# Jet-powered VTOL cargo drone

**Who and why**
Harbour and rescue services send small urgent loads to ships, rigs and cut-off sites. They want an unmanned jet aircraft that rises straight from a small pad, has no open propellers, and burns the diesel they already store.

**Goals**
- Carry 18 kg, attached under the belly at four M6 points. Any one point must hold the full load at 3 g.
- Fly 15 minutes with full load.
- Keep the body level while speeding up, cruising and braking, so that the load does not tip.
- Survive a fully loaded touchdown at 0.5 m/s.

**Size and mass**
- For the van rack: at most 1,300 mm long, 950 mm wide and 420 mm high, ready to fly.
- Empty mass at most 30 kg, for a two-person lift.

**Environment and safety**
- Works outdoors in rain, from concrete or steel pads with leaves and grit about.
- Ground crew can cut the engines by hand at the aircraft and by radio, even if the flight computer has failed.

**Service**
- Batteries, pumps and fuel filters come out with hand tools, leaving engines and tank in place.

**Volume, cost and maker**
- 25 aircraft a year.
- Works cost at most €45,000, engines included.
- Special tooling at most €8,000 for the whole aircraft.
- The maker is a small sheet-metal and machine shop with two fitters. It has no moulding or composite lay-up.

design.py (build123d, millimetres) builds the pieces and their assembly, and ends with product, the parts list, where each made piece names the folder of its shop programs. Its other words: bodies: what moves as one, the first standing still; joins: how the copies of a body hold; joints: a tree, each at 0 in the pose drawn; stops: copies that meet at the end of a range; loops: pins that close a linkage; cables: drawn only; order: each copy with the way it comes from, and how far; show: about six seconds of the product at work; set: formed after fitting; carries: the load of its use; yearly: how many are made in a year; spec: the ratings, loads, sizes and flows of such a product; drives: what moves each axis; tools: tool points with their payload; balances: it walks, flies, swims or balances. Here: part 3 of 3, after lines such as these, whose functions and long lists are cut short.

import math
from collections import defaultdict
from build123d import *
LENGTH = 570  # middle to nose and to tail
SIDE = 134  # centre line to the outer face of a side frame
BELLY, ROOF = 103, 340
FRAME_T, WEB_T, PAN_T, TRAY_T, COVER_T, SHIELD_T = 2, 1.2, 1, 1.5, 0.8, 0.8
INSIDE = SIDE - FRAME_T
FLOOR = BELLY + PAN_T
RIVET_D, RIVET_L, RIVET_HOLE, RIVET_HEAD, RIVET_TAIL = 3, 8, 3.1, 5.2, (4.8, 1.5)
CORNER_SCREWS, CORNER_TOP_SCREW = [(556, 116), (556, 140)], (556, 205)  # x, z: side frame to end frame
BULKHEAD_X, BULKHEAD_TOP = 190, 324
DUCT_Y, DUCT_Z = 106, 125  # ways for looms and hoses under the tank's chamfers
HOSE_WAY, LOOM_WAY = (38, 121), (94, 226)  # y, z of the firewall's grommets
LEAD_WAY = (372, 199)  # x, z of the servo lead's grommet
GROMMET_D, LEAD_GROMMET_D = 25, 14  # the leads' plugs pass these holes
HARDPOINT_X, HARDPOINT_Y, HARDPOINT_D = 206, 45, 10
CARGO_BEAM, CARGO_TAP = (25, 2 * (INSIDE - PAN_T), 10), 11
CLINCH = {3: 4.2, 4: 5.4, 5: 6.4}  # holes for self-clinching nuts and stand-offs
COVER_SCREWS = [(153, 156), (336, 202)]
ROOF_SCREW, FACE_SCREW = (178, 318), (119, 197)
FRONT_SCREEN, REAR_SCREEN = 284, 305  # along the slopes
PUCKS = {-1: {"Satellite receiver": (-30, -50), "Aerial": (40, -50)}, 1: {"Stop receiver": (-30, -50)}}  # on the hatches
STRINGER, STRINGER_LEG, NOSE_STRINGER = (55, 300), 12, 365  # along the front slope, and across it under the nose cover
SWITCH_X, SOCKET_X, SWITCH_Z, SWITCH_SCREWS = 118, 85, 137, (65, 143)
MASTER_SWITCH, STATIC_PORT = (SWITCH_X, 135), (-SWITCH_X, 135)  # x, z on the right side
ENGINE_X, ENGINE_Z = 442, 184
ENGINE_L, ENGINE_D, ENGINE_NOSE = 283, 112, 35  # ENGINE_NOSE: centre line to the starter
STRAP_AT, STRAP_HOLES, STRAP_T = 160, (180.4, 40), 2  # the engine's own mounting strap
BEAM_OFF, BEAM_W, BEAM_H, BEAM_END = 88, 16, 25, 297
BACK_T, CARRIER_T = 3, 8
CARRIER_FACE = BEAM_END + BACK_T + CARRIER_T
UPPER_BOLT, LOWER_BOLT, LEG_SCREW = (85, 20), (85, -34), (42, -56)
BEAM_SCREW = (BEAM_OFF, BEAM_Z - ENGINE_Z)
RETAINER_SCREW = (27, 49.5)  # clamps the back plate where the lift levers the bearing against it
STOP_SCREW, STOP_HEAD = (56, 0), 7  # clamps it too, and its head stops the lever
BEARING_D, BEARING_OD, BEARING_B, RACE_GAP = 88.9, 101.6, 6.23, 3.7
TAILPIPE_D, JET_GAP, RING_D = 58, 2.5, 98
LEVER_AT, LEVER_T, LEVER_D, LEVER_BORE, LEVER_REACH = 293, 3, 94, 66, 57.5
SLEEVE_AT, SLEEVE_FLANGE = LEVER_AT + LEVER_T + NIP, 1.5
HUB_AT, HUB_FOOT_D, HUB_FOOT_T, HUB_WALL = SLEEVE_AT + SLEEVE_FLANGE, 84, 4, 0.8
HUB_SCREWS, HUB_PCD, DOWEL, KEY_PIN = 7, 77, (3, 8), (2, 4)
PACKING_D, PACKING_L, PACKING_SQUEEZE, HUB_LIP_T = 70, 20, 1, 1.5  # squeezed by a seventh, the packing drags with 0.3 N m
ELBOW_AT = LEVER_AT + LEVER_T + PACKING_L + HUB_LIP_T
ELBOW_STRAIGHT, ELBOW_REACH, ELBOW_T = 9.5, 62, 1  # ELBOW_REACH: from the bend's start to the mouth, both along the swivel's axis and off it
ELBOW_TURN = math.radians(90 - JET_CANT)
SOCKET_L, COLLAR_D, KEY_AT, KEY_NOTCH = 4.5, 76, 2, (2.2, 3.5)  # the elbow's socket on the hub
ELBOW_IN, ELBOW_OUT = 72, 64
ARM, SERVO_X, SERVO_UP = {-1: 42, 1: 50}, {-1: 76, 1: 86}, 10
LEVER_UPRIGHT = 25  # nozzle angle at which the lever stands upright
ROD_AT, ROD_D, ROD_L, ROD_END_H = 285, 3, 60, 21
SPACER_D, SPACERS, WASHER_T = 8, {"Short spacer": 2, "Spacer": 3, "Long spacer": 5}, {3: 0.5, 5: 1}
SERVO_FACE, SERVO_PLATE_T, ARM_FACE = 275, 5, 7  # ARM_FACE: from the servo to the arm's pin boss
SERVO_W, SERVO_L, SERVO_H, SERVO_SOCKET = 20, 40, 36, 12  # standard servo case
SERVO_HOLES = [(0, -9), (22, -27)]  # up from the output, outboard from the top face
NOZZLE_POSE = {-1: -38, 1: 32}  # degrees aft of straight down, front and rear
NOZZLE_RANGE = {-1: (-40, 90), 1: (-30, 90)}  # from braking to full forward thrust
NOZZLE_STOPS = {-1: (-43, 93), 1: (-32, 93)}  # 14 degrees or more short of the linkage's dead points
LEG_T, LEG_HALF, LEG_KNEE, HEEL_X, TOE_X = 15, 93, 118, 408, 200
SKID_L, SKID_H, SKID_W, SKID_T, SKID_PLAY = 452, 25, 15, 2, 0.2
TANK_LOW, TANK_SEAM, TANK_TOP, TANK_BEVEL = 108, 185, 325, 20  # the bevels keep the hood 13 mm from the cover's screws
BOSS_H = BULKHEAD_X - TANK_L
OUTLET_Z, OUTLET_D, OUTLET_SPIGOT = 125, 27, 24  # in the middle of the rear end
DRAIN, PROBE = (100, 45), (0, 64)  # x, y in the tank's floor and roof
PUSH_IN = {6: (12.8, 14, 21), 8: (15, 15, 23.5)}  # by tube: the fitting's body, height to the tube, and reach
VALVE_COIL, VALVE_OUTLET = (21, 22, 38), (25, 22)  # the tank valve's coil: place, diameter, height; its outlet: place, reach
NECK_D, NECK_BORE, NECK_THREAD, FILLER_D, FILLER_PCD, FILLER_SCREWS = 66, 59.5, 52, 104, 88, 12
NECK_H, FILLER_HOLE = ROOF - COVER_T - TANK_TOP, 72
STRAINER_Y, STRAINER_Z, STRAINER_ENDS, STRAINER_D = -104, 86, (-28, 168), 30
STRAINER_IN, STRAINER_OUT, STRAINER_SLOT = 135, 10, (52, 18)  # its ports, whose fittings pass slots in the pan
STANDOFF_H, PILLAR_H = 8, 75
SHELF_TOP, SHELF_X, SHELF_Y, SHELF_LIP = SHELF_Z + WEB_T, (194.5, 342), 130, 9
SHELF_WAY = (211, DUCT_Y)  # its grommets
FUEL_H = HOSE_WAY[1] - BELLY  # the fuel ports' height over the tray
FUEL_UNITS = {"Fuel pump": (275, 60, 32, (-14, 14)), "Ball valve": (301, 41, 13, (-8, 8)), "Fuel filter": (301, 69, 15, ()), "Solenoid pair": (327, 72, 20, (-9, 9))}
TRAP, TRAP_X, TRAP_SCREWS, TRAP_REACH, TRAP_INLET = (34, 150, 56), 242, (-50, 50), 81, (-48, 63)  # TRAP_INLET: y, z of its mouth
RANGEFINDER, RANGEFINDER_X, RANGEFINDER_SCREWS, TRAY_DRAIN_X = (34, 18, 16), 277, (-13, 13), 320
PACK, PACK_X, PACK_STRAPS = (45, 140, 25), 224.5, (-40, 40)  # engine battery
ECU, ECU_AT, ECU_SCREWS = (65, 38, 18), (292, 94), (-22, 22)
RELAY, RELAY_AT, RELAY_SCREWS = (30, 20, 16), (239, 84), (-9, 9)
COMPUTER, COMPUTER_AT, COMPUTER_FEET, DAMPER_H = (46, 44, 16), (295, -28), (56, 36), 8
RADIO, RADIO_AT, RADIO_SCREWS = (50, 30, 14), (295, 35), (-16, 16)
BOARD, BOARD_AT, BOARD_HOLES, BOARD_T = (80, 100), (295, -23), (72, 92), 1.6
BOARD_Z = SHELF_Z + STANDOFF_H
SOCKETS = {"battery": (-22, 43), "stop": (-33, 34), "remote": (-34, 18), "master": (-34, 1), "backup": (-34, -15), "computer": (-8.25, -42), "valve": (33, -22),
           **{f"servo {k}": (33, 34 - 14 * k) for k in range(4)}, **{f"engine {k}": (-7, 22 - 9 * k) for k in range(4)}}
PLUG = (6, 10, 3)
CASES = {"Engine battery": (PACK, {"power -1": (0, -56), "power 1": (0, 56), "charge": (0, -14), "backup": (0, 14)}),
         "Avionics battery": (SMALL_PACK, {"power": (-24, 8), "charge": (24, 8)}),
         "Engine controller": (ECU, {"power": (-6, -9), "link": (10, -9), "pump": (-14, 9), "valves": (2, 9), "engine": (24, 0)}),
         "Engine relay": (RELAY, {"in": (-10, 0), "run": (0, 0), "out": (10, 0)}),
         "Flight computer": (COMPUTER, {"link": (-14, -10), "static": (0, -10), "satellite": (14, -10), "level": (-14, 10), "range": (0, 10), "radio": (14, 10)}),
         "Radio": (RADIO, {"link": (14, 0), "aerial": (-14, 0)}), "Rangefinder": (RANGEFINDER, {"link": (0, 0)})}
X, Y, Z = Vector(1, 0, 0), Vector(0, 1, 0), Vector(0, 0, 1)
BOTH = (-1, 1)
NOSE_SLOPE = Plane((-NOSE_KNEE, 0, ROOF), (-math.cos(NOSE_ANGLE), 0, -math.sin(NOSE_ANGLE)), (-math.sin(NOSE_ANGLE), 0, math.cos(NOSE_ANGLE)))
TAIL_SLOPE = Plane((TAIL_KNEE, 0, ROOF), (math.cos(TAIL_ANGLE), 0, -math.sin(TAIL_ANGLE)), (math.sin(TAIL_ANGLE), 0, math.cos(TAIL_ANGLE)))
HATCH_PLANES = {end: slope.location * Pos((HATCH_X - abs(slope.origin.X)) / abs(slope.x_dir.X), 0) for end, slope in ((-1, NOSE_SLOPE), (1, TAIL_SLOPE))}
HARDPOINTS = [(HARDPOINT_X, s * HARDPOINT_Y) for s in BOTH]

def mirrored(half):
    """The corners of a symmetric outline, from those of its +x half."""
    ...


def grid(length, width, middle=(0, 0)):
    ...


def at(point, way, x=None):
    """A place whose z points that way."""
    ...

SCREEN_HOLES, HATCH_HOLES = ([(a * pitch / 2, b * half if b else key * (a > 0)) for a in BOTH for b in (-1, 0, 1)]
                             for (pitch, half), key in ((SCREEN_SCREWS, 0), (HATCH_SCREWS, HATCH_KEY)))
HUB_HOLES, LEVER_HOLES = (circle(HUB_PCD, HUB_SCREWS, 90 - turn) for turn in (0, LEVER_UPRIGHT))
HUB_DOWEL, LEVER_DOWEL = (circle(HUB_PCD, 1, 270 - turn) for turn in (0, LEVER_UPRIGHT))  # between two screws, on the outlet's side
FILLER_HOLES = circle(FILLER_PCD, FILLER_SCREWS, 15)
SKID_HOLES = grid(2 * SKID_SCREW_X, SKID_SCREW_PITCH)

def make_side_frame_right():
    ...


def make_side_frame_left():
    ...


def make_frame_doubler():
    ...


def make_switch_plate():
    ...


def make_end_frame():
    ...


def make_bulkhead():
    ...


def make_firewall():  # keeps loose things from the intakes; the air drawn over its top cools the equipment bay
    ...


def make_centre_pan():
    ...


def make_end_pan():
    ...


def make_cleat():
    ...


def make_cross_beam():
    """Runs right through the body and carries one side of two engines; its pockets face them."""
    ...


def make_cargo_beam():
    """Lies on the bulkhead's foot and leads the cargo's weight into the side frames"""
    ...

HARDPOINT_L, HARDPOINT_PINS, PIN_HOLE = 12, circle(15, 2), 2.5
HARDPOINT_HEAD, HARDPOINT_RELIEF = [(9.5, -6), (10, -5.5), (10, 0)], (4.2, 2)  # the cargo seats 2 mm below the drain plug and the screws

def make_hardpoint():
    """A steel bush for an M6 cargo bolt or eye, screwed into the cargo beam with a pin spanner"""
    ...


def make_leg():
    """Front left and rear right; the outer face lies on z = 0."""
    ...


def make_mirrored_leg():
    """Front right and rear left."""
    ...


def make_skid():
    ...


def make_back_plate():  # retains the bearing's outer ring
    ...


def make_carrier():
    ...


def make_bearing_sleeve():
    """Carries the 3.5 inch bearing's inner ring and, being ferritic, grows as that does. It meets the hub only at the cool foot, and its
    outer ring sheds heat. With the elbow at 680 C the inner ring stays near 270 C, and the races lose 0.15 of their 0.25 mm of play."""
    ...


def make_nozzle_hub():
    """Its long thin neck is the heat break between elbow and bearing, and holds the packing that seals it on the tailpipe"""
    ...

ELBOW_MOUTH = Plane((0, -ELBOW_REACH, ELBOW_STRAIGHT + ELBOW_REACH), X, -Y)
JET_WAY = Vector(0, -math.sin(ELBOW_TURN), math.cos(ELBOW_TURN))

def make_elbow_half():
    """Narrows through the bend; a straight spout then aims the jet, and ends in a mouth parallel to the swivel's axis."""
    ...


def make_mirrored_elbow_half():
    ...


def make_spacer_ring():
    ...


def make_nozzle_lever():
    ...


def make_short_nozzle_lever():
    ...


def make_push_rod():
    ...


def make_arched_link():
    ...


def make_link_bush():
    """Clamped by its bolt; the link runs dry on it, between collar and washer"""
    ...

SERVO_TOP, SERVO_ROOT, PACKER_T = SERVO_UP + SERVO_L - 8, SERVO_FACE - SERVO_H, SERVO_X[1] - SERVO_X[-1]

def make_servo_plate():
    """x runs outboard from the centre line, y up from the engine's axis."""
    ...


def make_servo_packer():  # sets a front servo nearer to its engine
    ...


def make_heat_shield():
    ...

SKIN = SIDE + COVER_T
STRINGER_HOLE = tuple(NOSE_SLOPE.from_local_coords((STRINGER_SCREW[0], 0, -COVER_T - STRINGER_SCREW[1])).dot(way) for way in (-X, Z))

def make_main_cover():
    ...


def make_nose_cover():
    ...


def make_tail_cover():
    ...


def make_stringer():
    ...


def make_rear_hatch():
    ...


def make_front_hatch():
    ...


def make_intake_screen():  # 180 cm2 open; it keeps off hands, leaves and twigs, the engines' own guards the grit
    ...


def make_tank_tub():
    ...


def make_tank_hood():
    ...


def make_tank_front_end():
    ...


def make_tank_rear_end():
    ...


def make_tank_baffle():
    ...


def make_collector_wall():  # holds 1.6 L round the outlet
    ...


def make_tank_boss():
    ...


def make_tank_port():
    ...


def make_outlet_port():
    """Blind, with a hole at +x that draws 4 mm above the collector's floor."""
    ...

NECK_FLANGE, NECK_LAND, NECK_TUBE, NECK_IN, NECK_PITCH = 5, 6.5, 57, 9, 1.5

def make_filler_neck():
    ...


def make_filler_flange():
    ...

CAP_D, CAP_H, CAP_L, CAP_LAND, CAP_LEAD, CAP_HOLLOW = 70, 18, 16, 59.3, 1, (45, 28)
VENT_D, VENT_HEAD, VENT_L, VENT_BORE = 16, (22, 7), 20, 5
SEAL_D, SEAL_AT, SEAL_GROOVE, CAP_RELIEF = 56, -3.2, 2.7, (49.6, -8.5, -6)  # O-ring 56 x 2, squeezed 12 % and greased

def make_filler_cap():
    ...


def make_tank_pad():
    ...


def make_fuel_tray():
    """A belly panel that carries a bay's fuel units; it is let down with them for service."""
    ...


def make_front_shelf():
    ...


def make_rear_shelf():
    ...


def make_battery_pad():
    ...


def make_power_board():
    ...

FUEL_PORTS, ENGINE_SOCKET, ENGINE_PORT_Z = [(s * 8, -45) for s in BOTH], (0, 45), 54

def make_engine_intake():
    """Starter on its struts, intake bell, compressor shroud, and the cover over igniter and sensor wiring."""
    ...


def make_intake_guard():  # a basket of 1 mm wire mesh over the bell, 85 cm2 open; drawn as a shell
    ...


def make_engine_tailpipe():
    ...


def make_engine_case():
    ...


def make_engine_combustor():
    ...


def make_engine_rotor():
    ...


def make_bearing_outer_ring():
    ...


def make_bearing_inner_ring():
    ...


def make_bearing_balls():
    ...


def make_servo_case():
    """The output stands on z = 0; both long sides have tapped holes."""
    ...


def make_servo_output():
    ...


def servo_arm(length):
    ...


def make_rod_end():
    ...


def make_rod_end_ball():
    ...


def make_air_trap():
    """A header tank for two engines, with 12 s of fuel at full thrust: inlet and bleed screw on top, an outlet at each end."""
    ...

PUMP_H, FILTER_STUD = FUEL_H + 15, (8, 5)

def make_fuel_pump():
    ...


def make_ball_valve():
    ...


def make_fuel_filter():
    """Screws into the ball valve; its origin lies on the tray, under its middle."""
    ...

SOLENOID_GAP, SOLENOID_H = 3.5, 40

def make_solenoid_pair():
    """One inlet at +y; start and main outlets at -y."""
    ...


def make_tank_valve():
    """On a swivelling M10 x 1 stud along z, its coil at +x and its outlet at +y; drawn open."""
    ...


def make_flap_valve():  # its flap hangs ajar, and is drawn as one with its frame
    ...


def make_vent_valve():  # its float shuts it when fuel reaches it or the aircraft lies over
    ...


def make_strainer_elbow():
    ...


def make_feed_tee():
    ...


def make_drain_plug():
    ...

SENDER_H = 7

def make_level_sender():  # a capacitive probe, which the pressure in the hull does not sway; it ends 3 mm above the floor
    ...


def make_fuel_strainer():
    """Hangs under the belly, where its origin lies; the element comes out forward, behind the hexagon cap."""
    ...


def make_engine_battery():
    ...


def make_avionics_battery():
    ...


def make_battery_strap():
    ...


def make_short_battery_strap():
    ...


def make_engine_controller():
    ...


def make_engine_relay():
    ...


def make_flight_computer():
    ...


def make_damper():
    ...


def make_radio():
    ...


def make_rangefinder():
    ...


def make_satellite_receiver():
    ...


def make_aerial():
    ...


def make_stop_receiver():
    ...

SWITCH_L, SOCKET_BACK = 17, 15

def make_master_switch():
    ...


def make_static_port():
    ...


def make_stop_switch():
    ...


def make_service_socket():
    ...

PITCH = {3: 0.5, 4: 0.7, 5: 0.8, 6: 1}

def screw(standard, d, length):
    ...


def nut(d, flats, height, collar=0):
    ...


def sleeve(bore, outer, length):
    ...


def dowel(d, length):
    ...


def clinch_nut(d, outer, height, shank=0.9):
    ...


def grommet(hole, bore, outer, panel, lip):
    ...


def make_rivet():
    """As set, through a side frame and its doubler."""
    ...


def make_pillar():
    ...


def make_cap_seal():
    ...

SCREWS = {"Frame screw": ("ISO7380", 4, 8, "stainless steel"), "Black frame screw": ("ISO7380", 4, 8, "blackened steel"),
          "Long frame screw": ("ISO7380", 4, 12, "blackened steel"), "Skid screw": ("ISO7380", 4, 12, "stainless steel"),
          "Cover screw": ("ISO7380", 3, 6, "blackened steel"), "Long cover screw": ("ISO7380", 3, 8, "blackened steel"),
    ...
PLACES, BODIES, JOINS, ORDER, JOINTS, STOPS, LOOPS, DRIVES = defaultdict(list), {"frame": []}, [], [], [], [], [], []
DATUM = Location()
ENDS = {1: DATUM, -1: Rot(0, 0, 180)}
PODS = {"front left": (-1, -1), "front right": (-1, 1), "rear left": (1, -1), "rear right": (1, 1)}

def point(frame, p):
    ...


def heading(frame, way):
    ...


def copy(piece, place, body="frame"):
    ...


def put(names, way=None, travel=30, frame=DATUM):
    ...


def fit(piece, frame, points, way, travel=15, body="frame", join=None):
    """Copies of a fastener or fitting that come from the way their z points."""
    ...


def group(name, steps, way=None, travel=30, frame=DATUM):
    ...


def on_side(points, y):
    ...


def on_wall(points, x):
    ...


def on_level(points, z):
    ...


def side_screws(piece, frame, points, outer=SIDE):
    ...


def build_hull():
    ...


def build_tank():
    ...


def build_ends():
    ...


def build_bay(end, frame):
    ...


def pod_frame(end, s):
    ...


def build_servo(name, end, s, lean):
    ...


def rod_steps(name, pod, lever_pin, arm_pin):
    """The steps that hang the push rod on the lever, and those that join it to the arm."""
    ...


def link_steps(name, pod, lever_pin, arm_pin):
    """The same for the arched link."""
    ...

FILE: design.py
def build_pod(name, end, s):
    pod = pod_frame(end, s)
    nozzle, arm, rod, rotor = (f"{name} {part}" for part in ("nozzle", "arm", "rod", "rotor"))
    swivel, lean = Rot(0, 0, -s * NOZZLE_POSE[end]), Rot(0, 0, -s * (NOZZLE_POSE[end] - LEVER_UPRIGHT))
    pivot = Vector(end * s * SERVO_X[end], SERVO_UP, 0)
    lever_pin = point(lean, (0, ARM[end], ROD_AT))
    arm_pin = lever_pin + pivot

    place = pod * Pos(0, 0, ENGINE_NOSE)
    engine = [copy("Engine case", place), copy("Engine rotor", place, rotor), *[copy(part, place) for part in ("Engine intake", "Intake guard", "Engine combustor", "Engine tailpipe")]]
    ORDER.extend([put(engine, Z, 300, pod), fit("Engine screw", place, on_side(grid(*STRAP_HOLES, (0, STRAP_AT)), STRAP_T / 2), Y)])
    drive = build_servo(name, end, s, lean)

    seat, turning = pod * Pos(0, 0, BEAM_END + BACK_T), pod * swivel
    hub = copy("Nozzle hub", turning * Pos(0, 0, HUB_AT), nozzle)
    pins = [fit("Hub dowel", turning, on_level(HUB_DOWEL, HUB_AT + HUB_FOOT_T), -Z, 10, nozzle, (hub, "press")),
            fit("Key pin", turning, [(0, KEY_PIN[1] - COLLAR_D / 2, ELBOW_AT + KEY_AT)], -Y, 6, nozzle, (hub, "press"))]
    halves = [copy(piece, turning * Pos(0, 0, ELBOW_AT), nozzle) for piece in ("Elbow half", "Mirrored elbow half")]
    JOINS.extend([[*halves, "weld"], *[[half, hub, "weld"] for half in halves]])  # TIG, purged
    elbow = group(f"{name} elbow", [put(halves[0]), put(halves[1], -X, 50, turning), *group(f"{name} hub", [put(hub), *pins], -Z, 20, pod)], Z, 30, pod)
    bearing = [copy("Bearing outer ring", seat), copy("Bearing inner ring", seat, nozzle), copy("Bearing balls", seat)]
    back = copy("Back plate", pod * Pos(0, 0, BEAM_END))
    nuts = fit("Clinch nut M5", pod, on_level(mirrored([UPPER_BOLT]), BEAM_END), -Z, 6, join=(back, "press"))
    lever = copy("Short nozzle lever" if end < 0 else "Nozzle lever", pod * lean * Pos(0, 0, LEVER_AT + (s < 0) * LEVER_T) * Rot(0, 90 - 90 * s, 0), nozzle)
    stops = fit("Stop screw", pod, on_level(mirrored([STOP_SCREW]), BEAM_END), -Z)
    on_lever, on_arm = (link_steps if end < 0 else rod_steps)(name, pod, lever_pin, arm_pin)
    steps = [put(copy("Carrier", seat)), put(bearing, -Z, 15, pod), *group(f"{name} back plate", [put(back), nuts], -Z, 15, pod),
             fit("Retainer screw", pod, on_level(mirrored([RETAINER_SCREW]), BEAM_END), -Z), stops,
             fit("Upper bolt", pod, on_level(mirrored([UPPER_BOLT]), CARRIER_FACE), Z, 20),
             put(copy("Bearing sleeve", turning * Pos(0, 0, SLEEVE_AT), nozzle), Z, 20, pod), *elbow,
             put(copy("Packing ring", pod * Pos(0, 0, LEVER_AT + LEVER_T), nozzle), -Z, 25, pod), put(copy("Spacer ring", pod * Pos(0, 0, LEVER_AT + LEVER_T), nozzle), -Z, 15, pod),
             put(lever, -Z, 15, pod), fit("Lever screw", turning, on_level(HUB_HOLES, LEVER_AT), -Z, body=nozzle), *on_lever]
    bolts = mirrored([LOWER_BOLT])
    ORDER.extend([*group(f"{name} swivel", steps, Z, 40, pod), fit("Carrier screw", pod, on_level(mirrored([BEAM_SCREW]), CARRIER_FACE), Z, 30), *on_arm,
                  put(copy("Leg" if end * s > 0 else "Mirrored leg", pod * Pos(0, 0, BEAM_END)), -Y, 50, pod),
                  fit("Leg screw", pod, on_level(mirrored([LEG_SCREW]), CARRIER_FACE), Z, 30), fit("Leg bolt", pod, on_level(bolts, CARRIER_FACE), Z, 40),
                  fit("Washer M5", pod, on_level(bolts, BEAM_END - LEG_T), -Z), fit("Lock nut M5", pod, on_level(bolts, BEAM_END - LEG_T - WASHER_T[5]), -Z)])

    world = lambda p: list(point(pod, tuple(p)))
    swing = [limit - NOZZLE_POSE[end] for limit in NOZZLE_RANGE[end]]
    JOINTS.extend([{"name": nozzle, "type": "hinge", "on": "frame", "moves": nozzle, "at": world(Z * (BEAM_END + BACK_T + BEARING_B / 2)), "axis": [0, -1, 0], "range": swing},
                   {"name": arm, "type": "hinge", "on": "frame", "moves": arm, "at": world(pivot + Z * (SERVO_FACE - 3)), "axis": [0, -1, 0]},
                   {"name": rod, "type": "hinge", "on": nozzle, "moves": rod, "at": world(lever_pin), "axis": [0, -1, 0]},
                   {"name": rotor, "type": "hinge", "on": "frame", "moves": rotor, "at": world(Z * (ENGINE_NOSE + 124)), "axis": [0, s, 0]}])
    for stop, head in zip(NOZZLE_STOPS[end], stops["put"][::-s]):
        STOPS.append({"joint": nozzle, "at": stop - NOZZLE_POSE[end], "between": [lever, head]})
    LOOPS.append({"between": [rod, arm], "at": world(arm_pin), "axis": [0, -1, 0]})
    DRIVES.extend([{"joint": nozzle, "by": drive, "rated": 1.5, "peak": 6, "speed": 300, "brake": False},  # on the 7.4 V rail, through arm and rod, 1:1
                   {"joint": rotor, "by": engine[:2], "rated": 3, "peak": 3.5, "speed": 690000, "brake": False}])  # the turbine's own torque, 115,000 rpm


def build_skids():
    for s in BOTH:
        place = at((0, s * BEAM_END, SKID_H / 2), -Y * s, X)
        ORDER.extend([put(copy("Skid", place), Y * s), fit("Skid screw", place, on_level(SKID_HOLES, 0), -Z)])


def screen_steps(slope, along):
    place = slope.location * Pos(along, 0)
    return [put(copy("Intake screen", place), Z, 15, place), fit("Long unit screw", place, on_level(SCREEN_HOLES, TRAY_T), Z), fit("Lock nut M3", place, on_level(SCREEN_HOLES, -COVER_T), -Z)]


def hatch_nuts(end, cover):
    return fit("Thin clinch nut", HATCH_PLANES[end], on_level(HATCH_HOLES, -COVER_T), -Z, 6, join=(cover, "press"))


def build_hatches():
    for end, place in HATCH_PLANES.items():
        name = "front" if end < 0 else "rear"
        pucks = [copy(piece, place * Pos(*p, COVER_T)) for piece, p in PUCKS[end].items()]
        steps = [put(copy(f"{name.title()} hatch", place)), put(pucks, Z, 20, place), fit("Socket nut", place, on_level(PUCKS[end].values(), 0), -Z)]
        ORDER.extend([*group(f"{name} hatch", steps, Z, 30, place), fit("Unit screw", place, on_level(HATCH_HOLES, COVER_T), Z)])


def build_covers():
    slope, front = NOSE_SLOPE.location, ENDS[-1]
    nose, main, tail = (copy(f"{name} cover", DATUM) for name in ("Nose", "Main", "Tail"))
    stringers = [copy("Stringer", slope * Pos(sum(STRINGER) / 2, s * SIDE, -COVER_T) * Rot(0, 0, 90 - 90 * s)) for s in BOTH]
    across_nose = copy("Stringer", slope * Pos(NOSE_STRINGER, 0, -COVER_T) * Rot(0, 0, 90))
    JOINS.extend([*[[stringer, main, "weld"] for stringer in stringers], [across_nose, nose, "weld"]])  # spot welds
    steps = [put(main)]
    for stringer, s in zip(stringers, BOTH):
        anchor = fit("Thin clinch nut", front, on_side([STRINGER_HOLE], s * (SIDE - COVER_T)), -Y * s, 6, join=(stringer, "press"))
        steps += group(stringer.lower(), [put(stringer), anchor], -Z, 200, slope)
    steps += [*side_screws("Cover screw", front, [STRINGER_HOLE], SKIN), hatch_nuts(-1, main), *screen_steps(NOSE_SLOPE, FRONT_SCREEN)]
    ORDER.extend(group("main cover", steps, Z, 220))
    ORDER.extend([*side_screws("Cover screw", front, COVER_SCREWS + [ROOF_SCREW], SKIN), put(copy("Filler flange", Pos(0, 0, ROOF)), Z),
                  fit("Long unit screw", DATUM, on_level(FILLER_HOLES, ROOF + FRAME_T), Z)])
    ORDER.extend(group("tail cover", [put(tail), hatch_nuts(1, tail), *screen_steps(TAIL_SLOPE, REAR_SCREEN)], Z, 220))
    ORDER.extend([*side_screws("Cover screw", DATUM, COVER_SCREWS, SKIN), *side_screws("Long cover screw", DATUM, [CORNER_TOP_SCREW]),
                  *group("nose cover", [put(nose), put(across_nose, -Z, 100, slope)], -X, 90), *side_screws("Long cover screw", front, [CORNER_TOP_SCREW], SKIN),
                  *[fit("Cover screw", frame, on_wall(mirrored([FACE_SCREW]), LENGTH), X) for frame in ENDS.values()]])
    cap = Pos(0, 0, TANK_TOP + NECK_H)
    ORDER.extend(group("filler cap", [put(copy("Filler cap", cap)), put(copy("Cap seal", cap * Pos(0, 0, SEAL_AT)), -Z, 30),
                                      put(copy("Vent valve", cap * Pos(0, 0, CAP_H)), Z)], Z, 40))


build_hull()
build_tank()
build_ends()
for end, frame in ENDS.items():
    build_bay(end, frame)
for name, (end, s) in PODS.items():
    build_pod(name, end, s)
build_skids()
build_covers()
build_hatches()

# ================================================================ wiring and plumbing
# Rails
#   Engine rail, 11.1 V, one 5 Ah pack a bay, through flat twin leads of 2.5 mm2 and a solid-state relay with a 30 A fuse to each engine controller
#     (20 A starting, 2 A running). A controller drives its starter and igniter and reads speed and exhaust temperature through the engine
#     loom; it drives its pump (2 A) and its two solenoid valves (0.4 A) through leads of their own. Its link to the board carries the
#     throttle pulse in, and speed, temperature, state and pack voltage out on the CAN bus; the relay's run core branches off at its plug.
#   Avionics rail, 7.4 V, 3 Ah pack, to the power board, 25 A fuse.
#   Armed rail, 7.4 V, from the board's two MOSFETs. Stop switch, stop receiver and master switch, in series, hold their gates on; a break
#     under 0.05 s is ridden out. It feeds each servo (1 A holding, 5 A peak, encoder inside) through a 6.3 A fuse and its three-core
#     lead, the tank valve (0.4 A) through a 1 A fuse, and each engine relay's input through a resistor of its own. When it drops, servos,
#     controllers, pumps and igniters are dead and all fuel valves shut. The engines are shut down and cooled by the throttle first.
#   5 V, 0.7 A, from the board's step-down converter, which the master switch feeds through diodes from both the avionics pack and the rear
#     engine pack. It supplies the stop receiver and, through the link cable, the flight computer, which sends the four servo and four
#     throttle pulses back, reads the CAN bus, and feeds and reads radio, satellite receiver, rangefinder and level sender.
#   Charging, 3 A a pack: the service socket reaches the balance leads of all three packs, each fused in its pack.
# Fuel: collector, tank valve, strainer, feed tee, air trap, pump, ball valve, filter, solenoid pair, engine; 0.6 L/min each. All hoses lie in the hull.
# Air: the barometer is piped to the static port, outside the engines' suction.
CABLES = []
WIRE, POWER, HOSE = "black rubber", "red rubber", "blue rubber"


def cable(d, finish, corners, frame=DATUM):
    """A lead or hose along straight runs, bent round each corner at a little over three diameters."""
    p = [point(frame, c) for c in corners]
    ways = [(b - a).normalized() for a, b in zip(p, p[1:])]
    stations = [(p[0], ways[0])]
    for corner, before, after in zip(p[1:], ways, ways[1:]):
        reach = 3.2 * d * math.tan(math.radians(before.get_angle(after)) / 2)
        stations += [(corner - before * reach, before), (corner + after * reach, after)]
    stations.append((p[-1], ways[-1]))
    kept = [s for k, s in enumerate(stations) if k in (0, len(stations) - 1) or (s[0] - stations[k - 1][0]).length > 1 and (s[0] - p[-1]).length > 1]
    CABLES.append({"d": d, "finish": finish, "through": [["frame", [round(v, 2) for v in a], [round(v, 4) for v in b]] for a, b in kept]})


def socket(name):
    return BOARD_AT[0] + SOCKETS[name][0], BOARD_AT[1] + SOCKETS[name][1], BOARD_Z + BOARD_T


def rise(start, z):
    return [start, (*start[:2], z)]


def drop(z, end):
    return [(*end[:2], z), end]


def hop(start, z, end):
    return [*rise(start, z), *drop(z, end)]


def plug(piece, name, near=(0, 0, 0)):
    """The mouth of a socket, on the copy that stands nearest to a point."""
    size, sockets = CASES[piece]
    place = min(PLACES[piece], key=lambda place: (place.position - Vector(near)).length)
    return tuple(point(place, (*sockets[name], size[2] + PLUG[2])))


BUNDLE = 4.7  # from lead to lead in a grommet; their places are counted outboard and upward from its middle


def on_shelf(end, s, place, z):
    """Over or under one of a shelf's grommets."""
    return end * (SHELF_WAY[0] - BUNDLE * place[1]), s * (DUCT_Y + BUNDLE * place[0]), z


def from_duct(end, s, place, z, start=None):
    """Along a duct, through the bulkhead and up through the shelf."""
    x, y, low = on_shelf(end, s, place, DUCT_Z + BUNDLE * place[1])
    return [*([(start, y, low)] if start else []), (x, y, low), (x, y, z)]


def through_duct(place, z):
    """From the rear shelf through the right-hand duct to the front shelf."""
    return from_duct(1, 1, place, z)[::-1] + from_duct(-1, 1, place, z)


def plumb_engine(end, s):
    place = lambda corners: [(end * x, s * y, z) for x, y, z in corners]
    z = HOSE_WAY[1]
    port = lambda name, way: (FUEL_UNITS[name][0], FUEL_UNITS[name][1] + way * FUEL_UNITS[name][2], z)
    turn = lambda a, b, y: [a, (a[0], y, z), (b[0], y, z), b]
    cable(4, HOSE, place(turn((TRAP_X, TRAP_REACH, z), port("Fuel pump", 1), 107)))
    cable(4, HOSE, place(turn(port("Fuel pump", -1), port("Ball valve", -1), 14)))
    cable(4, HOSE, place(turn(port("Fuel filter", 1), port("Solenoid pair", 1), 106)))
    x, y, _ = port("Solenoid pair", -1)
    for (across_, up), dz in zip(FUEL_PORTS[::-1], (-SOLENOID_GAP, SOLENOID_GAP)):  # start and main line
        inlet = (ENGINE_X + across_, ENGINE_NOSE + ENGINE_PORT_Z, ENGINE_Z + up)
        cable(4, HOSE, place([(x, y, z + dz), (x, HOSE_WAY[0], z + dz), (380, HOSE_WAY[0], z + dz), (inlet[0], HOSE_WAY[0], inlet[2]), inlet]))


def wire_engine(end, s):
    place = lambda corners: [(end * x, s * y, z) for x, y, z in corners]
    near = (end * ECU_AT[0], s * ECU_AT[1], SHELF_TOP)
    controller, relay = (lambda name: plug("Engine controller", name, near)), (lambda name: plug("Engine relay", name, near))
    cable(4, POWER, hop(plug("Engine battery", f"power {end * s}", near), 231, relay("in")))
    cable(4, POWER, hop(relay("out"), 222, controller("power")))
    cable(2, WIRE, hop(tuple(Vector(controller("link")) + Y * 3), 227, relay("run")))
    for lead, name, height, way, high in (("pump", "Fuel pump", PUMP_H, (-1, -1), 232), ("valves", "Solenoid pair", SOLENOID_H, (0, -1), 236)):
        target = place([(*FUEL_UNITS[name][:2], BELLY + height)])[0]
        cable(3, WIRE, [*hop(controller(lead), high, on_shelf(end, s, way, 174)), *drop(174, target)])
    (y, z), top = LOOM_WAY, ENGINE_Z + ENGINE_SOCKET[1]
    cable(5, WIRE, [*rise(controller("engine"), z), *place([(366, y - 3, z), (380, 40, top), (ENGINE_X, 40, top), (ENGINE_X, ENGINE_NOSE + ENGINE_PORT_Z, top)])])


def wire_board():
    for k, (end, s) in enumerate([(1, 1), (-1, 1), (-1, -1), (1, -1)]):
        high, (x, z), lane, level = 258 + 8 * s * (end < 0), LEAD_WAY, LOOM_WAY[0] + 4, LOOM_WAY[1] + 4
        servo = (ENGINE_X - SERVO_X[end], SERVO_ROOT - 3, ENGINE_Z + SERVO_UP + SERVO_SOCKET)
        to_servo = [(330, lane, high), (330, lane, level), (x, lane, level), (x, lane, z), (x, 170, z), (servo[0], 215, servo[2]), servo]
        cable(3, WIRE, [*rise(socket(f"servo {k}"), high), *(through_duct((s, 0), high) if end < 0 else []), *[(end * a, s * b, c) for a, b, c in to_servo]])
        high, link = (high + 11 if end < 0 else 240), plug("Engine controller", "link", (end * ECU_AT[0], s * ECU_AT[1], SHELF_TOP))
        cable(3.5, WIRE, [*rise(socket(f"engine {k}"), high), *(through_duct((s, 1), high) if end < 0 else []), *drop(high, link)])
    cable(4.5, WIRE, [*rise(socket("computer"), 256), *through_duct((0, 0), 256), *drop(256, plug("Flight computer", "link"))])
    cable(4, POWER, hop(plug("Avionics battery", "power"), 228, socket("battery")))
    cable(3, POWER, hop(plug("Engine battery", "backup", (PACK_X, 0, 0)), 228, socket("backup")))
    coil, coil_d, top = VALVE_COIL
    valve = (BULKHEAD_X + coil, -coil_d / 2 - PLUG[2], OUTLET_Z + top - 10)
    cable(3, WIRE, [*hop(socket("valve"), 262, on_shelf(1, -1, (-1, 0), valve[2])), valve])


def wire_panel():
    back, (x, z) = SIDE - SWITCH_L, MASTER_SWITCH
    cable(3.5, WIRE, [(x, back, z), (x, DUCT_Y - 1, z), *from_duct(1, 1, (0, 1), 271, 160), *drop(271, socket("master"))])
    back, (x, z) = SIDE - SOCKET_BACK, STATIC_PORT
    cable(3, HOSE, [(x, back, z), (x, DUCT_Y, z), *from_duct(-1, 1, (0, 1), 271, -160), *drop(271, plug("Flight computer", "static"))])
    cable(3.5, WIRE, [(SWITCH_X + 9.5, -119, SWITCH_Z), (145, -119, SWITCH_Z), *from_duct(1, -1, (1, 1), 249, 175), *drop(249, socket("stop"))])
    for end, pack, (dx, dz), place, high in ((1, "Engine battery", (0, -3), (-1, 1), 228), (1, "Avionics battery", (3, 1), (0, 1), 283), (-1, "Engine battery", (-3, 1), (0, 1), 228)):
        start = [(SOCKET_X + dx, y, SWITCH_Z + dz) for y in (SOCKET_BACK - INSIDE, -107)]
        cable(3, POWER, [*start, *from_duct(end, -1, place, high, end * 170), *drop(high, plug(pack, "charge", (end * PACK_X, 0, 0)))])


def wire_sensors():
    computer = lambda name: plug("Flight computer", name)
    stud = lambda end, name, under: [tuple(point(HATCH_PLANES[end], (*PUCKS[end][name], COVER_T - d))) for d in (9, under)]
    cable(3, WIRE, hop(computer("radio"), 228, plug("Radio", "link")))
    cable(3, WIRE, [*stud(-1, "Satellite receiver", 30), (-245, -20, 284), *drop(260, computer("satellite"))])  # with slack to lift the hatch
    cable(3, WIRE, [*stud(-1, "Aerial", 24), (-255, 20, 280), (-255, -35, 266), *drop(236, plug("Radio", "aerial"))])
    cable(3, WIRE, [*stud(1, "Stop receiver", 30), (225, -20, 270), *drop(235, socket("remote"))])
    cable(3, WIRE, [*rise(plug("Rangefinder", "link"), 169), (-SHELF_WAY[0], 0, 169), *hop(on_shelf(-1, -1, (-1, 0), 169), 240, computer("range"))])
    y, z = PROBE[1], TANK_TOP + BOSS_H + SENDER_H / 2
    cable(3, WIRE, [(-6.5, y, z), (-110, y, z), (-150, y, TANK_TOP + 2), (-BULKHEAD_X, y, TANK_TOP + 2), (-205, y, 300), (-205, y, 232), *drop(232, computer("level"))])


VALVE_MOUTH = (BULKHEAD_X + VALVE_OUTLET[0], -VALVE_OUTLET[1], OUTLET_Z)
VENT_MOUTH = (0, VENT_HEAD[0] / 2, TANK_TOP + NECK_H + CAP_H + VENT_HEAD[1] / 2)


def plumb_tank():
    _, height, reach = PUSH_IN[8]
    y, z = 3.5 - DUCT_Y, DUCT_Z - 3
    cable(8, HOSE, [VALVE_MOUTH, (VALVE_MOUTH[0], -50, OUTLET_Z), (VALVE_MOUTH[0], y, z), (178, y, z), (168, STRAINER_Y, FLOOR + height), (STRAINER_IN + reach, STRAINER_Y, FLOOR + height)])
    _, height, reach = PUSH_IN[6]
    y, z = -4.5 - DUCT_Y, DUCT_Z - 3.5
    for end in BOTH:
        tee = [(STRAINER_OUT + end * (reach + d), STRAINER_Y, FLOOR + height) for d in (0, 20)]
        inlet = (end * TRAP_X, TRAP_INLET[0], BELLY + TRAP_INLET[1])
        cable(6, HOSE, [*tee, (end * 100, -117, 116), (end * 155, -117, 116), (end * 180, y, z), (end * 218, y, z), (inlet[0], -105, inlet[2]), inlet])


for end, s in PODS.values():
    plumb_engine(end, s)
    wire_engine(end, s)
wire_board()
wire_panel()
wire_sensors()
plumb_tank()

if __name__ == "__main__":
    def copies(name, shape=None):
        shape = screw(*SCREWS[name][:3]) if shape is None else shape
        return [place * shape for place in PLACES[name]]

    assembly = Compound(children=[
        *copies("Side frame left", make_side_frame_left()),  # Side frame left
        *copies("Side frame right", make_side_frame_right()),  # Side frame right
        *copies("Frame doubler", make_frame_doubler()),  # Frame doubler
        *copies("Switch plate", make_switch_plate()),  # Switch plate
        *copies("End frame", make_end_frame()),  # End frame
        *copies("Bulkhead", make_bulkhead()),  # Bulkhead
        *copies("Firewall", make_firewall()),  # Firewall
        *copies("Centre pan", make_centre_pan()),  # Centre pan
        *copies("End pan", make_end_pan()),  # End pan
        *copies("Cleat", make_cleat()),  # Cleat
        *copies("Cross beam", make_cross_beam()),  # Cross beam
        *copies("Cargo beam", make_cargo_beam()),  # Cargo beam
        *copies("Hardpoint", make_hardpoint()),  # Hardpoint
        *copies("Leg", make_leg()),  # Leg
        *copies("Mirrored leg", make_mirrored_leg()),  # Mirrored leg
        *copies("Skid", make_skid()),  # Skid
        *copies("Carrier", make_carrier()),  # Carrier
        *copies("Back plate", make_back_plate()),  # Back plate
        *copies("Bearing sleeve", make_bearing_sleeve()),  # Bearing sleeve
        *copies("Nozzle hub", make_nozzle_hub()),  # Nozzle hub
        *copies("Elbow half", make_elbow_half()),  # Elbow half
        *copies("Mirrored elbow half", make_mirrored_elbow_half()),  # Mirrored elbow half
        *copies("Spacer ring", make_spacer_ring()),  # Spacer ring
        *copies("Nozzle lever", make_nozzle_lever()),  # Nozzle lever
        *copies("Short nozzle lever", make_short_nozzle_lever()),  # Short nozzle lever
        *copies("Push rod", make_push_rod()),  # Push rod
        *copies("Arched link", make_arched_link()),  # Arched link
        *copies("Link bush", make_link_bush()),  # Link bush
        *copies("Servo packer", make_servo_packer()),  # Servo packer
        *copies("Servo plate", make_servo_plate()),  # Servo plate
        *copies("Heat shield", make_heat_shield()),  # Heat shield
        *copies("Main cover", make_main_cover()),  # Main cover
        *copies("Nose cover", make_nose_cover()),  # Nose cover
        *copies("Tail cover", make_tail_cover()),  # Tail cover
        *copies("Stringer", make_stringer()),  # Stringer
        *copies("Front hatch", make_front_hatch()),  # Front hatch
        *copies("Rear hatch", make_rear_hatch()),  # Rear hatch
        *copies("Intake screen", make_intake_screen()),  # Intake screen
        *copies("Tank tub", make_tank_tub()),  # Tank tub
        *copies("Tank hood", make_tank_hood()),  # Tank hood
        *copies("Tank front end", make_tank_front_end()),  # Tank front end
        *copies("Tank rear end", make_tank_rear_end()),  # Tank rear end
        *copies("Tank baffle", make_tank_baffle()),  # Tank baffle
        *copies("Collector wall", make_collector_wall()),  # Collector wall
        *copies("Tank boss", make_tank_boss()),  # Tank boss
        *copies("Tank port", make_tank_port()),  # Tank port
        *copies("Outlet port", make_outlet_port()),  # Outlet port
        *copies("Filler neck", make_filler_neck()),  # Filler neck
        *copies("Filler flange", make_filler_flange()),  # Filler flange
        *copies("Filler cap", make_filler_cap()),  # Filler cap
        *copies("Tank pad", make_tank_pad()),  # Tank pad
        *copies("Fuel tray", make_fuel_tray()),  # Fuel tray
        *copies("Front shelf", make_front_shelf()),  # Front shelf
        *copies("Rear shelf", make_rear_shelf()),  # Rear shelf
        *copies("Battery pad", make_battery_pad()),  # Battery pad
        *copies("Power board", make_power_board()),  # Power board
        *copies("Engine case", make_engine_case()),  # Engine case
        *copies("Engine rotor", make_engine_rotor()),  # Engine rotor
        *copies("Engine intake", make_engine_intake()),  # Engine intake
        *copies("Engine combustor", make_engine_combustor()),  # Engine combustor
        *copies("Engine tailpipe", make_engine_tailpipe()),  # Engine tailpipe
        *copies("Intake guard", make_intake_guard()),  # Intake guard
        *copies("Packing ring", sleeve(TAILPIPE_D - PACKING_SQUEEZE, PACKING_D + PACKING_SQUEEZE, PACKING_L)),  # Packing ring
        *copies("Bearing outer ring", make_bearing_outer_ring()),  # Bearing outer ring
        *copies("Bearing inner ring", make_bearing_inner_ring()),  # Bearing inner ring
        *copies("Bearing balls", make_bearing_balls()),  # Bearing balls
        *copies("Servo case", make_servo_case()),  # Servo case
        *copies("Servo output", make_servo_output()),  # Servo output
        *copies("Servo arm", servo_arm(ARM[1])),  # Servo arm
        *copies("Short servo arm", servo_arm(ARM[-1])),  # Short servo arm
        *copies("Rod end", make_rod_end()),  # Rod end
        *copies("Rod end ball", make_rod_end_ball()),  # Rod end ball
        *copies("Air trap", make_air_trap()),  # Air trap
        *copies("Fuel pump", make_fuel_pump()),  # Fuel pump
        *copies("Ball valve", make_ball_valve()),  # Ball valve
        *copies("Fuel filter", make_fuel_filter()),  # Fuel filter
        *copies("Solenoid pair", make_solenoid_pair()),  # Solenoid pair
        *copies("Tank valve", make_tank_valve()),  # Tank valve
        *copies("Flap valve", make_flap_valve()),  # Flap valve
        *copies("Strainer elbow", make_strainer_elbow()),  # Strainer elbow
        *copies("Vent valve", make_vent_valve()),  # Vent valve
        *copies("Feed tee", make_feed_tee()),  # Feed tee
        *copies("Drain plug", make_drain_plug()),  # Drain plug
        *copies("Level sender", make_level_sender()),  # Level sender
        *copies("Fuel strainer", make_fuel_strainer()),  # Fuel strainer
        *copies("Engine battery", make_engine_battery()),  # Engine battery
        *copies("Avionics battery", make_avionics_battery()),  # Avionics battery
        *copies("Battery strap", make_battery_strap()),  # Battery strap

        *copies("Short battery strap", make_short_battery_strap()),  # Short battery strap
        *copies("Engine controller", make_engine_controller()),  # Engine controller
        *copies("Engine relay", make_engine_relay()),  # Engine relay
        *copies("Flight computer", make_flight_computer()),  # Flight computer
        *copies("Damper", make_damper()),  # Damper
        *copies("Radio", make_radio()),  # Radio
        *copies("Rangefinder", make_rangefinder()),  # Rangefinder
        *copies("Satellite receiver", make_satellite_receiver()),  # Satellite receiver
        *copies("Aerial", make_aerial()),  # Aerial
        *copies("Stop receiver", make_stop_receiver()),  # Stop receiver
        *copies("Master switch", make_master_switch()),  # Master switch
        *copies("Static port", make_static_port()),  # Static port
        *copies("Stop switch", make_stop_switch()),  # Stop switch
        *copies("Service socket", make_service_socket()),  # Service socket
        *copies("Pillar", make_pillar()),  # Pillar
        *copies("Cap seal", make_cap_seal()),  # Cap seal
        *copies("Clinch nut M3", clinch_nut(3, 6.3, 1.5)),  # Clinch nut M3
        *copies("Clinch nut M4", clinch_nut(4, 7.9, 2)),  # Clinch nut M4
        *copies("Clinch nut M5", clinch_nut(5, 8.7, 2)),  # Clinch nut M5
        *copies("Thin clinch nut", clinch_nut(3, 6.3, 1.5, 0.76)),  # Thin clinch nut
        *copies("Washer M3", sleeve(3.2, 7, WASHER_T[3])),  # Washer M3
        *copies("Washer M5", sleeve(5.3, 10, WASHER_T[5])),  # Washer M5
        *copies("Stand-off", sleeve(3, CLINCH[3], STANDOFF_H)),  # Stand-off
        *copies("Short spacer", sleeve(3.2, SPACER_D, SPACERS["Short spacer"])),  # Short spacer
        *copies("Spacer", sleeve(3.2, SPACER_D, SPACERS["Spacer"])),  # Spacer
        *copies("Long spacer", sleeve(3.2, SPACER_D, SPACERS["Long spacer"])),  # Long spacer
        *copies("Hub dowel", dowel(*DOWEL)),  # Hub dowel
        *copies("Key pin", dowel(*KEY_PIN)),  # Key pin
        *copies("Rivet", make_rivet()),  # Rivet
        *copies("Rod nut", nut(3, 5.5, 2.4)),  # Rod nut
        *copies("Lock nut M3", nut(3, 5.5, 2.4, 4)),  # Lock nut M3
        *copies("Lock nut M5", nut(5, 8, 4.7, 6.2)),  # Lock nut M5
        *copies("Switch nut", nut(19, 22, 3)),  # Switch nut
        *copies("Socket nut", nut(12, 15, 2.5)),  # Socket nut
        *copies("Grommet", grommet(GROMMET_D, 19, 30, 1.5, 2)),  # Grommet
        *copies("Lead grommet", grommet(LEAD_GROMMET_D, 4, 18, FRAME_T, 1.5)),  # Lead grommet
        *copies("Frame screw"),  # Frame screw
        *copies("Black frame screw"),  # Black frame screw
        *copies("Cover screw"),  # Cover screw
        *copies("Long cover screw"),  # Long cover screw
        *copies("Unit screw"),  # Unit screw
        *copies("Long unit screw"),  # Long unit screw
        *copies("Beam screw"),  # Beam screw
        *copies("Engine screw"),  # Engine screw
        *copies("Long frame screw"),  # Long frame screw
        *copies("Skid screw"),  # Skid screw
        *copies("Tank bolt"),  # Tank bolt
        *copies("Carrier screw"),  # Carrier screw
        *copies("Leg screw"),  # Leg screw
        *copies("Upper bolt"),  # Upper bolt
        *copies("Leg bolt"),  # Leg bolt
        *copies("Lever screw"),  # Lever screw
        *copies("Retainer screw"),  # Retainer screw
        *copies("Stop screw"),  # Stop screw
        *copies("Rod bolt"),  # Rod bolt
        *copies("Pin bolt"),  # Pin bolt
        *copies("Long pin bolt"),  # Long pin bolt
        *copies("Servo screw"),  # Servo screw
        *copies("Long servo screw"),  # Long servo screw
    ])


def fly(seconds, spin, left, right):
    swivels = {f"{name} nozzle": (left if s < 0 else right) - NOZZLE_POSE[end] for name, (end, s) in PODS.items()}
    return {"move": {**swivels, **{f"{name} rotor": spin for name in PODS}}, "seconds": seconds}


def thread(d, start, end, pitch=None, male=False):
    return {"male": male, "d": d, "pitch": pitch or PITCH[d], "from": list(start), "to": list(end)}


def tapped_foot(places):
    return [thread(3, (*p, 0), (*p, 5.5)) for p in places]


def made(folder, material, finish, **more):
    return {"folder": folder, "material": material, "finish": finish, **more}


def bought(name, material, finish, grams, *threads):
    return {"bought": name, "material": material, "finish": finish, "grams": grams, **({"threads": list(threads)} if threads else {})}


def fuel_unit(unit, name, finish, grams, *threads):
    return bought(name, "aluminium", finish, grams, *tapped_foot([(0, d) for d in FUEL_UNITS[unit][3]]), *threads)


def filter_thread(y, male):
    return thread(FILTER_STUD[0], (0, y, FUEL_H), (0, y - FILTER_STUD[1] - (not male), FUEL_H), 1, male)


SHEET, PLATE, STAINLESS = "aluminium 5052-H32", "aluminium 6061-T6", "stainless steel 304"
BLACK, WHITE, BARE = "#121316 anodised aluminium", "#eef1f5 paint", "aluminium"
# The jet spreads from the 57 mm tailpipe to the 62 mm outlet, so 205 N at the engine give 173 N of lift at the nozzle
LIFT = 173
THRUST, JET_OUTLET = round(LIFT / math.sin(ELBOW_TURN)), PLACES["Elbow half"][0] * at(ELBOW_MOUTH.origin, JET_WAY)
TURBOJET = "micro turbojet engine 205 N, 112 x 283 mm, diesel, 115000 rpm, with 12 V starter motor, igniter, speed sensor, thermocouple, mesh guard and strap"
SERVO = "brushless servo actuator 40 x 20 x 36, 8.4 V 5 A, steel gears 300:1, 1.5 N m rated, 7 N m peak, absolute magnetic encoder"
BEARING = "thin section bearing 88.9 x 101.6 x 6.35, four-point, stainless, ceramic balls, dry, 0.25 mm radial play, 350 C, 5 kN"
ROD_END = "stainless ball link M3, female, bore 3, dry-running, 2 kN"
STUD = thread(10, (0, 0, 0), (0, 0, -6), 1, True)
PUCK_STUD, PANEL_STUD, SWITCH_STUD = (thread(d, (0, 0, 0), (0, 0, -length), 1, True) for d, length in ((12, 9), (12, 12), (19, 12)))

product = {
    "name": "Jet-lift VTOL cargo drone",
    "yearly": 25,
    "pieces": {
        "Side frame left": made("side_frame_left", PLATE, BLACK), "Side frame right": made("side_frame_right", PLATE, BLACK),
        "Switch plate": made("switch_plate", SHEET, BLACK), "End frame": made("end_frame", SHEET, BLACK),
        "Bulkhead": made("bulkhead", SHEET, BLACK), "Firewall": made("firewall", SHEET, BLACK),
        "Centre pan": made("centre_pan", SHEET, BARE), "End pan": made("end_pan", SHEET, BARE),
        "Cleat": made("cleat", SHEET, BLACK), "Cross beam": made("cross_beam", PLATE, BLACK),
        "Hardpoint": made("hardpoint", STAINLESS, "stainless steel", threads=[thread(HARDPOINT_D, (0, 0, HARDPOINT_RELIEF[1]), (0, 0, HARDPOINT_L), 1, True)]),
        "Cargo beam": made("cargo_beam", PLATE, BLACK, threads=[thread(HARDPOINT_D, (0, y, -CARGO_BEAM[2] / 2), (0, y, CARGO_BEAM[2] / 2), 1) for _, y in HARDPOINTS]),
        "Leg": made("leg", PLATE, BLACK), "Mirrored leg": made("mirrored_leg", PLATE, BLACK), "Skid": made("skid", PLATE, BARE),
        "Carrier": made("carrier", PLATE, BLACK), "Back plate": made("back_plate", PLATE, BLACK),
        "Nozzle hub": made("nozzle_hub", STAINLESS, "stainless steel"), "Spacer ring": made("spacer_ring", STAINLESS, "stainless steel"),
        "Elbow half": made("elbow_half", STAINLESS, "polished stainless steel"),
        "Mirrored elbow half": made("mirrored_elbow_half", STAINLESS, "polished stainless steel"),
        "Bearing sleeve": made("bearing_sleeve", "stainless steel 430", "stainless steel"), "Short nozzle lever": made("short_nozzle_lever", STAINLESS, "stainless steel"),
        "Nozzle lever": made("nozzle_lever", STAINLESS, "stainless steel"), "Push rod": made("push_rod", STAINLESS, "stainless steel"),
        "Arched link": made("arched_link", STAINLESS, "stainless steel"), "Link bush": made("link_bush", "phosphor bronze", "bronze"),
        "Servo packer": made("servo_packer", PLATE, BLACK), "Servo plate": made("servo_plate", PLATE, BLACK), "Heat shield": made("heat_shield", STAINLESS, "stainless steel"),
        "Main cover": made("main_cover", SHEET, WHITE), "Nose cover": made("nose_cover", SHEET, WHITE), "Tail cover": made("tail_cover", SHEET, WHITE),
        "Stringer": made("stringer", SHEET, WHITE), "Front hatch": made("front_hatch", SHEET, WHITE), "Rear hatch": made("rear_hatch", SHEET, WHITE),
        "Intake screen": made("intake_screen", SHEET, BARE), "Outlet port": made("outlet_port", PLATE, BARE), "Collector wall": made("collector_wall", SHEET, BARE),
        "Tank tub": made("tank_tub", SHEET, BARE), "Tank hood": made("tank_hood", SHEET, BARE), "Tank baffle": made("tank_baffle", SHEET, BARE),
        "Tank front end": made("tank_front_end", SHEET, BARE), "Tank rear end": made("tank_rear_end", SHEET, BARE),
        "Tank boss": made("tank_boss", PLATE, BARE), "Tank port": made("tank_port", PLATE, BARE), "Tank pad": made("tank_pad", "rubber NBR", "black rubber"),
        "Filler neck": made("filler_neck", PLATE, BARE, threads=[thread(NECK_THREAD, (0, 0, -NECK_IN), (0, 0, NECK_H - NECK_LAND), NECK_PITCH)]),
        "Filler cap": made("filler_cap", PLATE, BARE, threads=[thread(NECK_THREAD, (0, 0, -CAP_L), (0, 0, CAP_RELIEF[1]), NECK_PITCH, True),
                                                               thread(VENT_D, (0, 0, CAP_H), (0, 0, CAP_HOLLOW[1] - CAP_L), 1)]),
        "Filler flange": made("filler_flange", PLATE, BARE),
        "Fuel tray": made("fuel_tray", SHEET, BARE), "Front shelf": made("front_shelf", SHEET, BARE), "Rear shelf": made("rear_shelf", SHEET, BARE),
        "Battery pad": made("battery_pad", "rubber NBR", "black rubber"), "Power board": made("power_board", "FR4", "green plastic"),
        "Frame doubler": made("frame_doubler", PLATE, BARE),

        "Engine case": bought(TURBOJET, "stainless steel", "#ddd2a0 paint", 870), "Engine rotor": bought(TURBOJET, "nickel alloy", "stainless steel", 290),
        "Engine intake": bought(TURBOJET, "aluminium", "dark grey paint", 260), "Engine combustor": bought(TURBOJET, "nickel alloy", "stainless steel", 170),
        "Engine tailpipe": bought(TURBOJET, "nickel alloy", "stainless steel", 110), "Intake guard": bought(TURBOJET, "stainless steel", "stainless steel", 12),
        "Packing ring": bought("ceramic-fibre packing ring 57 x 71 x 20, 1000 C", "ceramic felt", "light grey fabric", 6),
        "Bearing outer ring": bought(BEARING, "stainless steel", "ground steel", 30), "Bearing inner ring": bought(BEARING, "stainless steel", "ground steel", 27),
        "Bearing balls": bought(BEARING, "ceramic balls in a steel cage", "stainless steel", 7),
        "Servo case": bought(SERVO, "aluminium", BLACK, 80, *[thread(3, (s * SERVO_W / 2, *p), (s * (SERVO_W / 2 - 6.5), *p)) for s in BOTH for p in SERVO_HOLES]),
        "Servo output": bought(SERVO, "steel", "steel", 3, thread(3, (0, 0, 4.5), (0, 0, -1.5))),
        **{name: bought(f"servo arm {ARM[end]} mm, 25-tooth spline, 7075 aluminium", "aluminium", "#c8321e paint", 7, thread(3, (0, ARM[end], ARM_FACE), (0, ARM[end], 2)))
           for name, end in (("Servo arm", 1), ("Short servo arm", -1))},
        "Rod end": bought(ROD_END, "stainless steel", "stainless steel", 4.5, thread(3, (0, 0, -ROD_END_H), (0, 0, 10 - ROD_END_H))),
        "Rod end ball": bought(ROD_END, "bearing steel", "chrome", 1.5),
        "Air trap": bought("air trap 240 mL for diesel, felt pick-ups, bleed screw, 6 mm tube in, two 4 mm out, brass inserts", "PA6", "blue plastic", 85,
                           *tapped_foot([(0, y) for y in TRAP_SCREWS])),
        "Fuel pump": fuel_unit("Fuel pump", "gear pump for diesel 12 V 25 W, 0.8 L/min, 6 bar", "dark grey paint", 75),
        "Ball valve": fuel_unit("Ball valve", "mini ball valve, 4 mm tube to M8 x 1, slotted spindle, diesel, FKM seals", "aluminium", 12, filter_thread(FUEL_UNITS["Ball valve"][2], False)),
        "Fuel filter": fuel_unit("Fuel filter", "screw-in fuel filter, M8 x 1 to 4 mm tube, 10 micron", "aluminium", 9, filter_thread(-FUEL_UNITS["Fuel filter"][2], True)),
        "Solenoid pair": fuel_unit("Solenoid pair", "twin solenoid valve for diesel, 12 V 2 x 2 W, shut at rest", "brass", 36),
        "Tank valve": bought("solenoid shut-off valve for diesel, 7.4 V 3 W, shut at rest, 6 mm seat, swivel stud M10 x 1, 8 mm tube", "aluminium", BLACK, 75, STUD),
        "Flap valve": bought("weld-in flap valve for tank baffles, opening 30 x 16", "aluminium 5052-H32", BARE, 3),
        "Vent valve": bought("roll-over vent valve with float, M16 x 1, FKM seal, for diesel", "aluminium", BARE, 12, thread(VENT_D, (0, 0, 0), (0, 0, -10), 1, True)),
        "Strainer elbow": bought("push-in swivel elbow M10 x 1, 8 mm tube, FKM seals", "brass", "nickel", 20, STUD),
        "Feed tee": bought("push-in swivel tee M10 x 1, 6 mm tube, FKM seals", "brass", "nickel", 19, STUD),
        "Drain plug": bought("drain plug M10 x 1 with FKM seal", "brass", "brass", 8, STUD),
        "Level sender": bought("capacitive fuel level probe M10 x 1, 5 V 0.05 W", "aluminium", "aluminium", 26, STUD),
        "Fuel strainer": bought("fuel strainer 30 x 196 with screw cap, 100 micron, 3 L/min", "aluminium", BLACK, 130,
                                *[thread(10, (x, 0, PAN_T), (x, 0, -7), 1) for x in (STRAINER_IN, STRAINER_OUT)]),
        "Engine battery": bought("lithium polymer battery pack 3S 11.1 V 5000 mAh 30C, with protection and thermistor, two XT60 sockets, fused tap and balance socket", "lithium polymer", "blue plastic", 360),
        "Avionics battery": bought("lithium polymer battery pack 2S 7.4 V 3000 mAh 30C, with protection and thermistor, XT30 socket, fused balance socket", "lithium polymer", "blue plastic", 135),
        "Battery strap": bought("hook-and-loop strap 16 x 200", "fabric", "black fabric", 3),
        "Short battery strap": bought("hook-and-loop strap 16 x 160", "fabric", "black fabric", 2.5),
        "Engine controller": bought("turbine engine control unit 12 V 2 W, 30 A starter output, CAN telemetry, brass inserts", "ABS", "black plastic", 42, *tapped_foot([(d, 0) for d in ECU_SCREWS])),
        "Engine relay": bought("sealed solid-state relay 12 V 40 A with 30 A fuse, input 3 to 12 V, brass inserts", "PA6", "red plastic", 16, *tapped_foot([(d, 0) for d in RELAY_SCREWS])),
        "Flight computer": bought("flight computer 5 V 1.2 W, with inertial sensors, ported barometer and CAN", "aluminium", "orange paint", 70),
        "Damper": bought("rubber buffer mount 8 x 8 M3, stud and tapped hole", "rubber", "black rubber", 1.5,
                         thread(3, (0, 0, 0), (0, 0, -5), male=True), thread(3, (0, 0, DAMPER_H), (0, 0, DAMPER_H - 5))),
        "Radio": bought("command and telemetry radio 900 MHz, 5 V 1 W", "aluminium", "aluminium", 25, *tapped_foot([(d, 0) for d in RADIO_SCREWS])),
        "Rangefinder": bought("laser rangefinder 5 V 0.4 W, brass inserts", "ABS", "black plastic", 10, *tapped_foot([(d, 0) for d in RANGEFINDER_SCREWS])),
        "Satellite receiver": bought("GNSS receiver with compass, 5 V 0.3 W, M12 stud", "ASA", "black plastic", 36, PUCK_STUD),
        "Aerial": bought("puck aerial 900 MHz, M12 stud", "ASA", "black plastic", 20, PUCK_STUD),
        "Stop receiver": bought("remote stop receiver 433 MHz with aerial and latching contact, 5 V 0.3 W, M12 stud", "ASA", "black plastic", 30, PUCK_STUD),
        "Stop switch": bought("latching stop and arming switch 19 mm, two gold contacts, 24 V 3 A", "stainless steel", "stainless steel", 18, SWITCH_STUD),
        "Master switch": bought("key switch 19 mm, two poles, gold contacts, 24 V 3 A", "zinc", "nickel", 20, SWITCH_STUD),
        "Service socket": bought("panel charging socket, 12 poles, 12 V 3 A, M12", "zinc", "nickel", 8, PANEL_STUD),
        "Static port": bought("flush static port M12 x 1, for 3 mm tube", "aluminium", BLACK, 5, PANEL_STUD),
        "Switch nut": bought("panel nut M19 x 1", "brass", "nickel", 3, thread(19, (0, 0, 0), (0, 0, 3), 1)),
        "Socket nut": bought("panel nut M12 x 1", "brass", "nickel", 2, thread(12, (0, 0, 0), (0, 0, 2.5), 1)),
        "Pillar": bought("hexagon standoff M3 x 75, male-female, aluminium", "aluminium", "aluminium", 5,
                         thread(3, (0, 0, 0), (0, 0, -7), male=True), thread(3, (0, 0, PILLAR_H), (0, 0, PILLAR_H - 8))),
        **{name: bought(f"round spacer M3 x {length}, bore 3.2, outside {SPACER_D}, stainless", "stainless steel", "stainless steel", round(length / 3, 1)) for name, length in SPACERS.items()},
        **{name: {"bought": f"ISO2338 {d}x{length}", "finish": "stainless steel"} for name, (d, length) in (("Hub dowel", DOWEL), ("Key pin", KEY_PIN))},
        "Grommet": bought("rubber grommet for a 25 mm hole, 25 x 19, 1.5 mm panel", "rubber NBR", "black rubber", 2.4),
        "Lead grommet": bought("slit rubber grommet for a 14 mm hole, 14 x 4, 2 mm panel", "silicone", "black rubber", 1.1),
        "Thin clinch nut": bought("self-clinching nut M3 for 0.8 mm sheet", "steel", "zinc steel", 0.3, thread(3, (0, 0, 1.5), (0, 0, -0.76))),
        "Rivet": {**bought(f"solid rivet {RIVET_D} x {RIVET_L}, countersunk 90 deg, aluminium 5052", "aluminium", BARE, 0.2), "set": True},
        "Washer M3": {"bought": "ISO7089 M3", "finish": "stainless steel"}, "Washer M5": {"bought": "ISO7089 M5", "finish": "stainless steel"},
        "Cap seal": {"bought": f"ORING {SEAL_D}x2", "material": "rubber FKM"},
        "Clinch nut M3": {"bought": "CLINCH M3"}, "Clinch nut M4": {"bought": "CLINCH M4"}, "Clinch nut M5": {"bought": "CLINCH M5"},
        "Stand-off": {"bought": f"STANDOFF M3x{STANDOFF_H}"},
        "Rod nut": {"bought": "ISO4032 M3"}, "Lock nut M3": {"bought": "ISO10511 M3"}, "Lock nut M5": {"bought": "ISO7040 M5"},
        **{name: {"bought": f"{standard} M{d}x{length}", "finish": finish} for name, (standard, d, length, finish) in SCREWS.items()},
    },
    "bodies": BODIES,
    "joins": JOINS,
    "joints": JOINTS,
    "stops": STOPS,
    "loops": LOOPS,
    "drives": DRIVES,
    "tools": [{"on": "Hardpoint-1", "at": [0, 0, BELLY + HARDPOINT_HEAD[0][1]], "payload_kg": 18}],  # the middle of all four hardpoints
    "balances": True,
    "carries": [{"on": [f"Hardpoint-{k}" for k in range(1, 5)], "newtons": 177}],
    "cables": CABLES,
    "order": ORDER,
    "show": [fly(1.2, 720, 0, 0), fly(0.8, 1440, 20, -20), fly(0.8, 2160, -20, 20), fly(1.6, 3600, 60, 60), fly(1.6, 5040, -30, -30), fly(0.8, 5760, 0, 0)],
    "spec": {"size": [2 * LENGTH, 2 * (ELBOW_AT + ELBOW_STRAIGHT + ELBOW_REACH) + ELBOW_OUT, None],
             "grams": 23000,
             "volts": 11.1,
             "mates": [["Hardpoint-1", "M6"]],
             "loads": [{"on": "Elbow half-1", "newtons": THRUST, "way": heading(JET_OUTLET, -Z), "at": list(JET_OUTLET.position)},
                       {"joint": "front left nozzle", "newton_metres": 4}, {"joint": "rear left nozzle", "newton_metres": 4}],
             "hot": {f"{name}-{k}": degrees for k in range(1, 5)  # the hub at its socket; its foot is at 300 C
                     for name, degrees in (("Engine combustor", 760), ("Engine tailpipe", 740), ("Elbow half", 680), ("Mirrored elbow half", 680), ("Nozzle hub", 610))},
             "flows": [{"of": "diesel", "bar": 0.05, "bore": 4,
                        "in": list(Vector(VENT_MOUTH) - Y * 2), "out": list(Vector(VALVE_MOUTH) + Y * 2)}]},
}
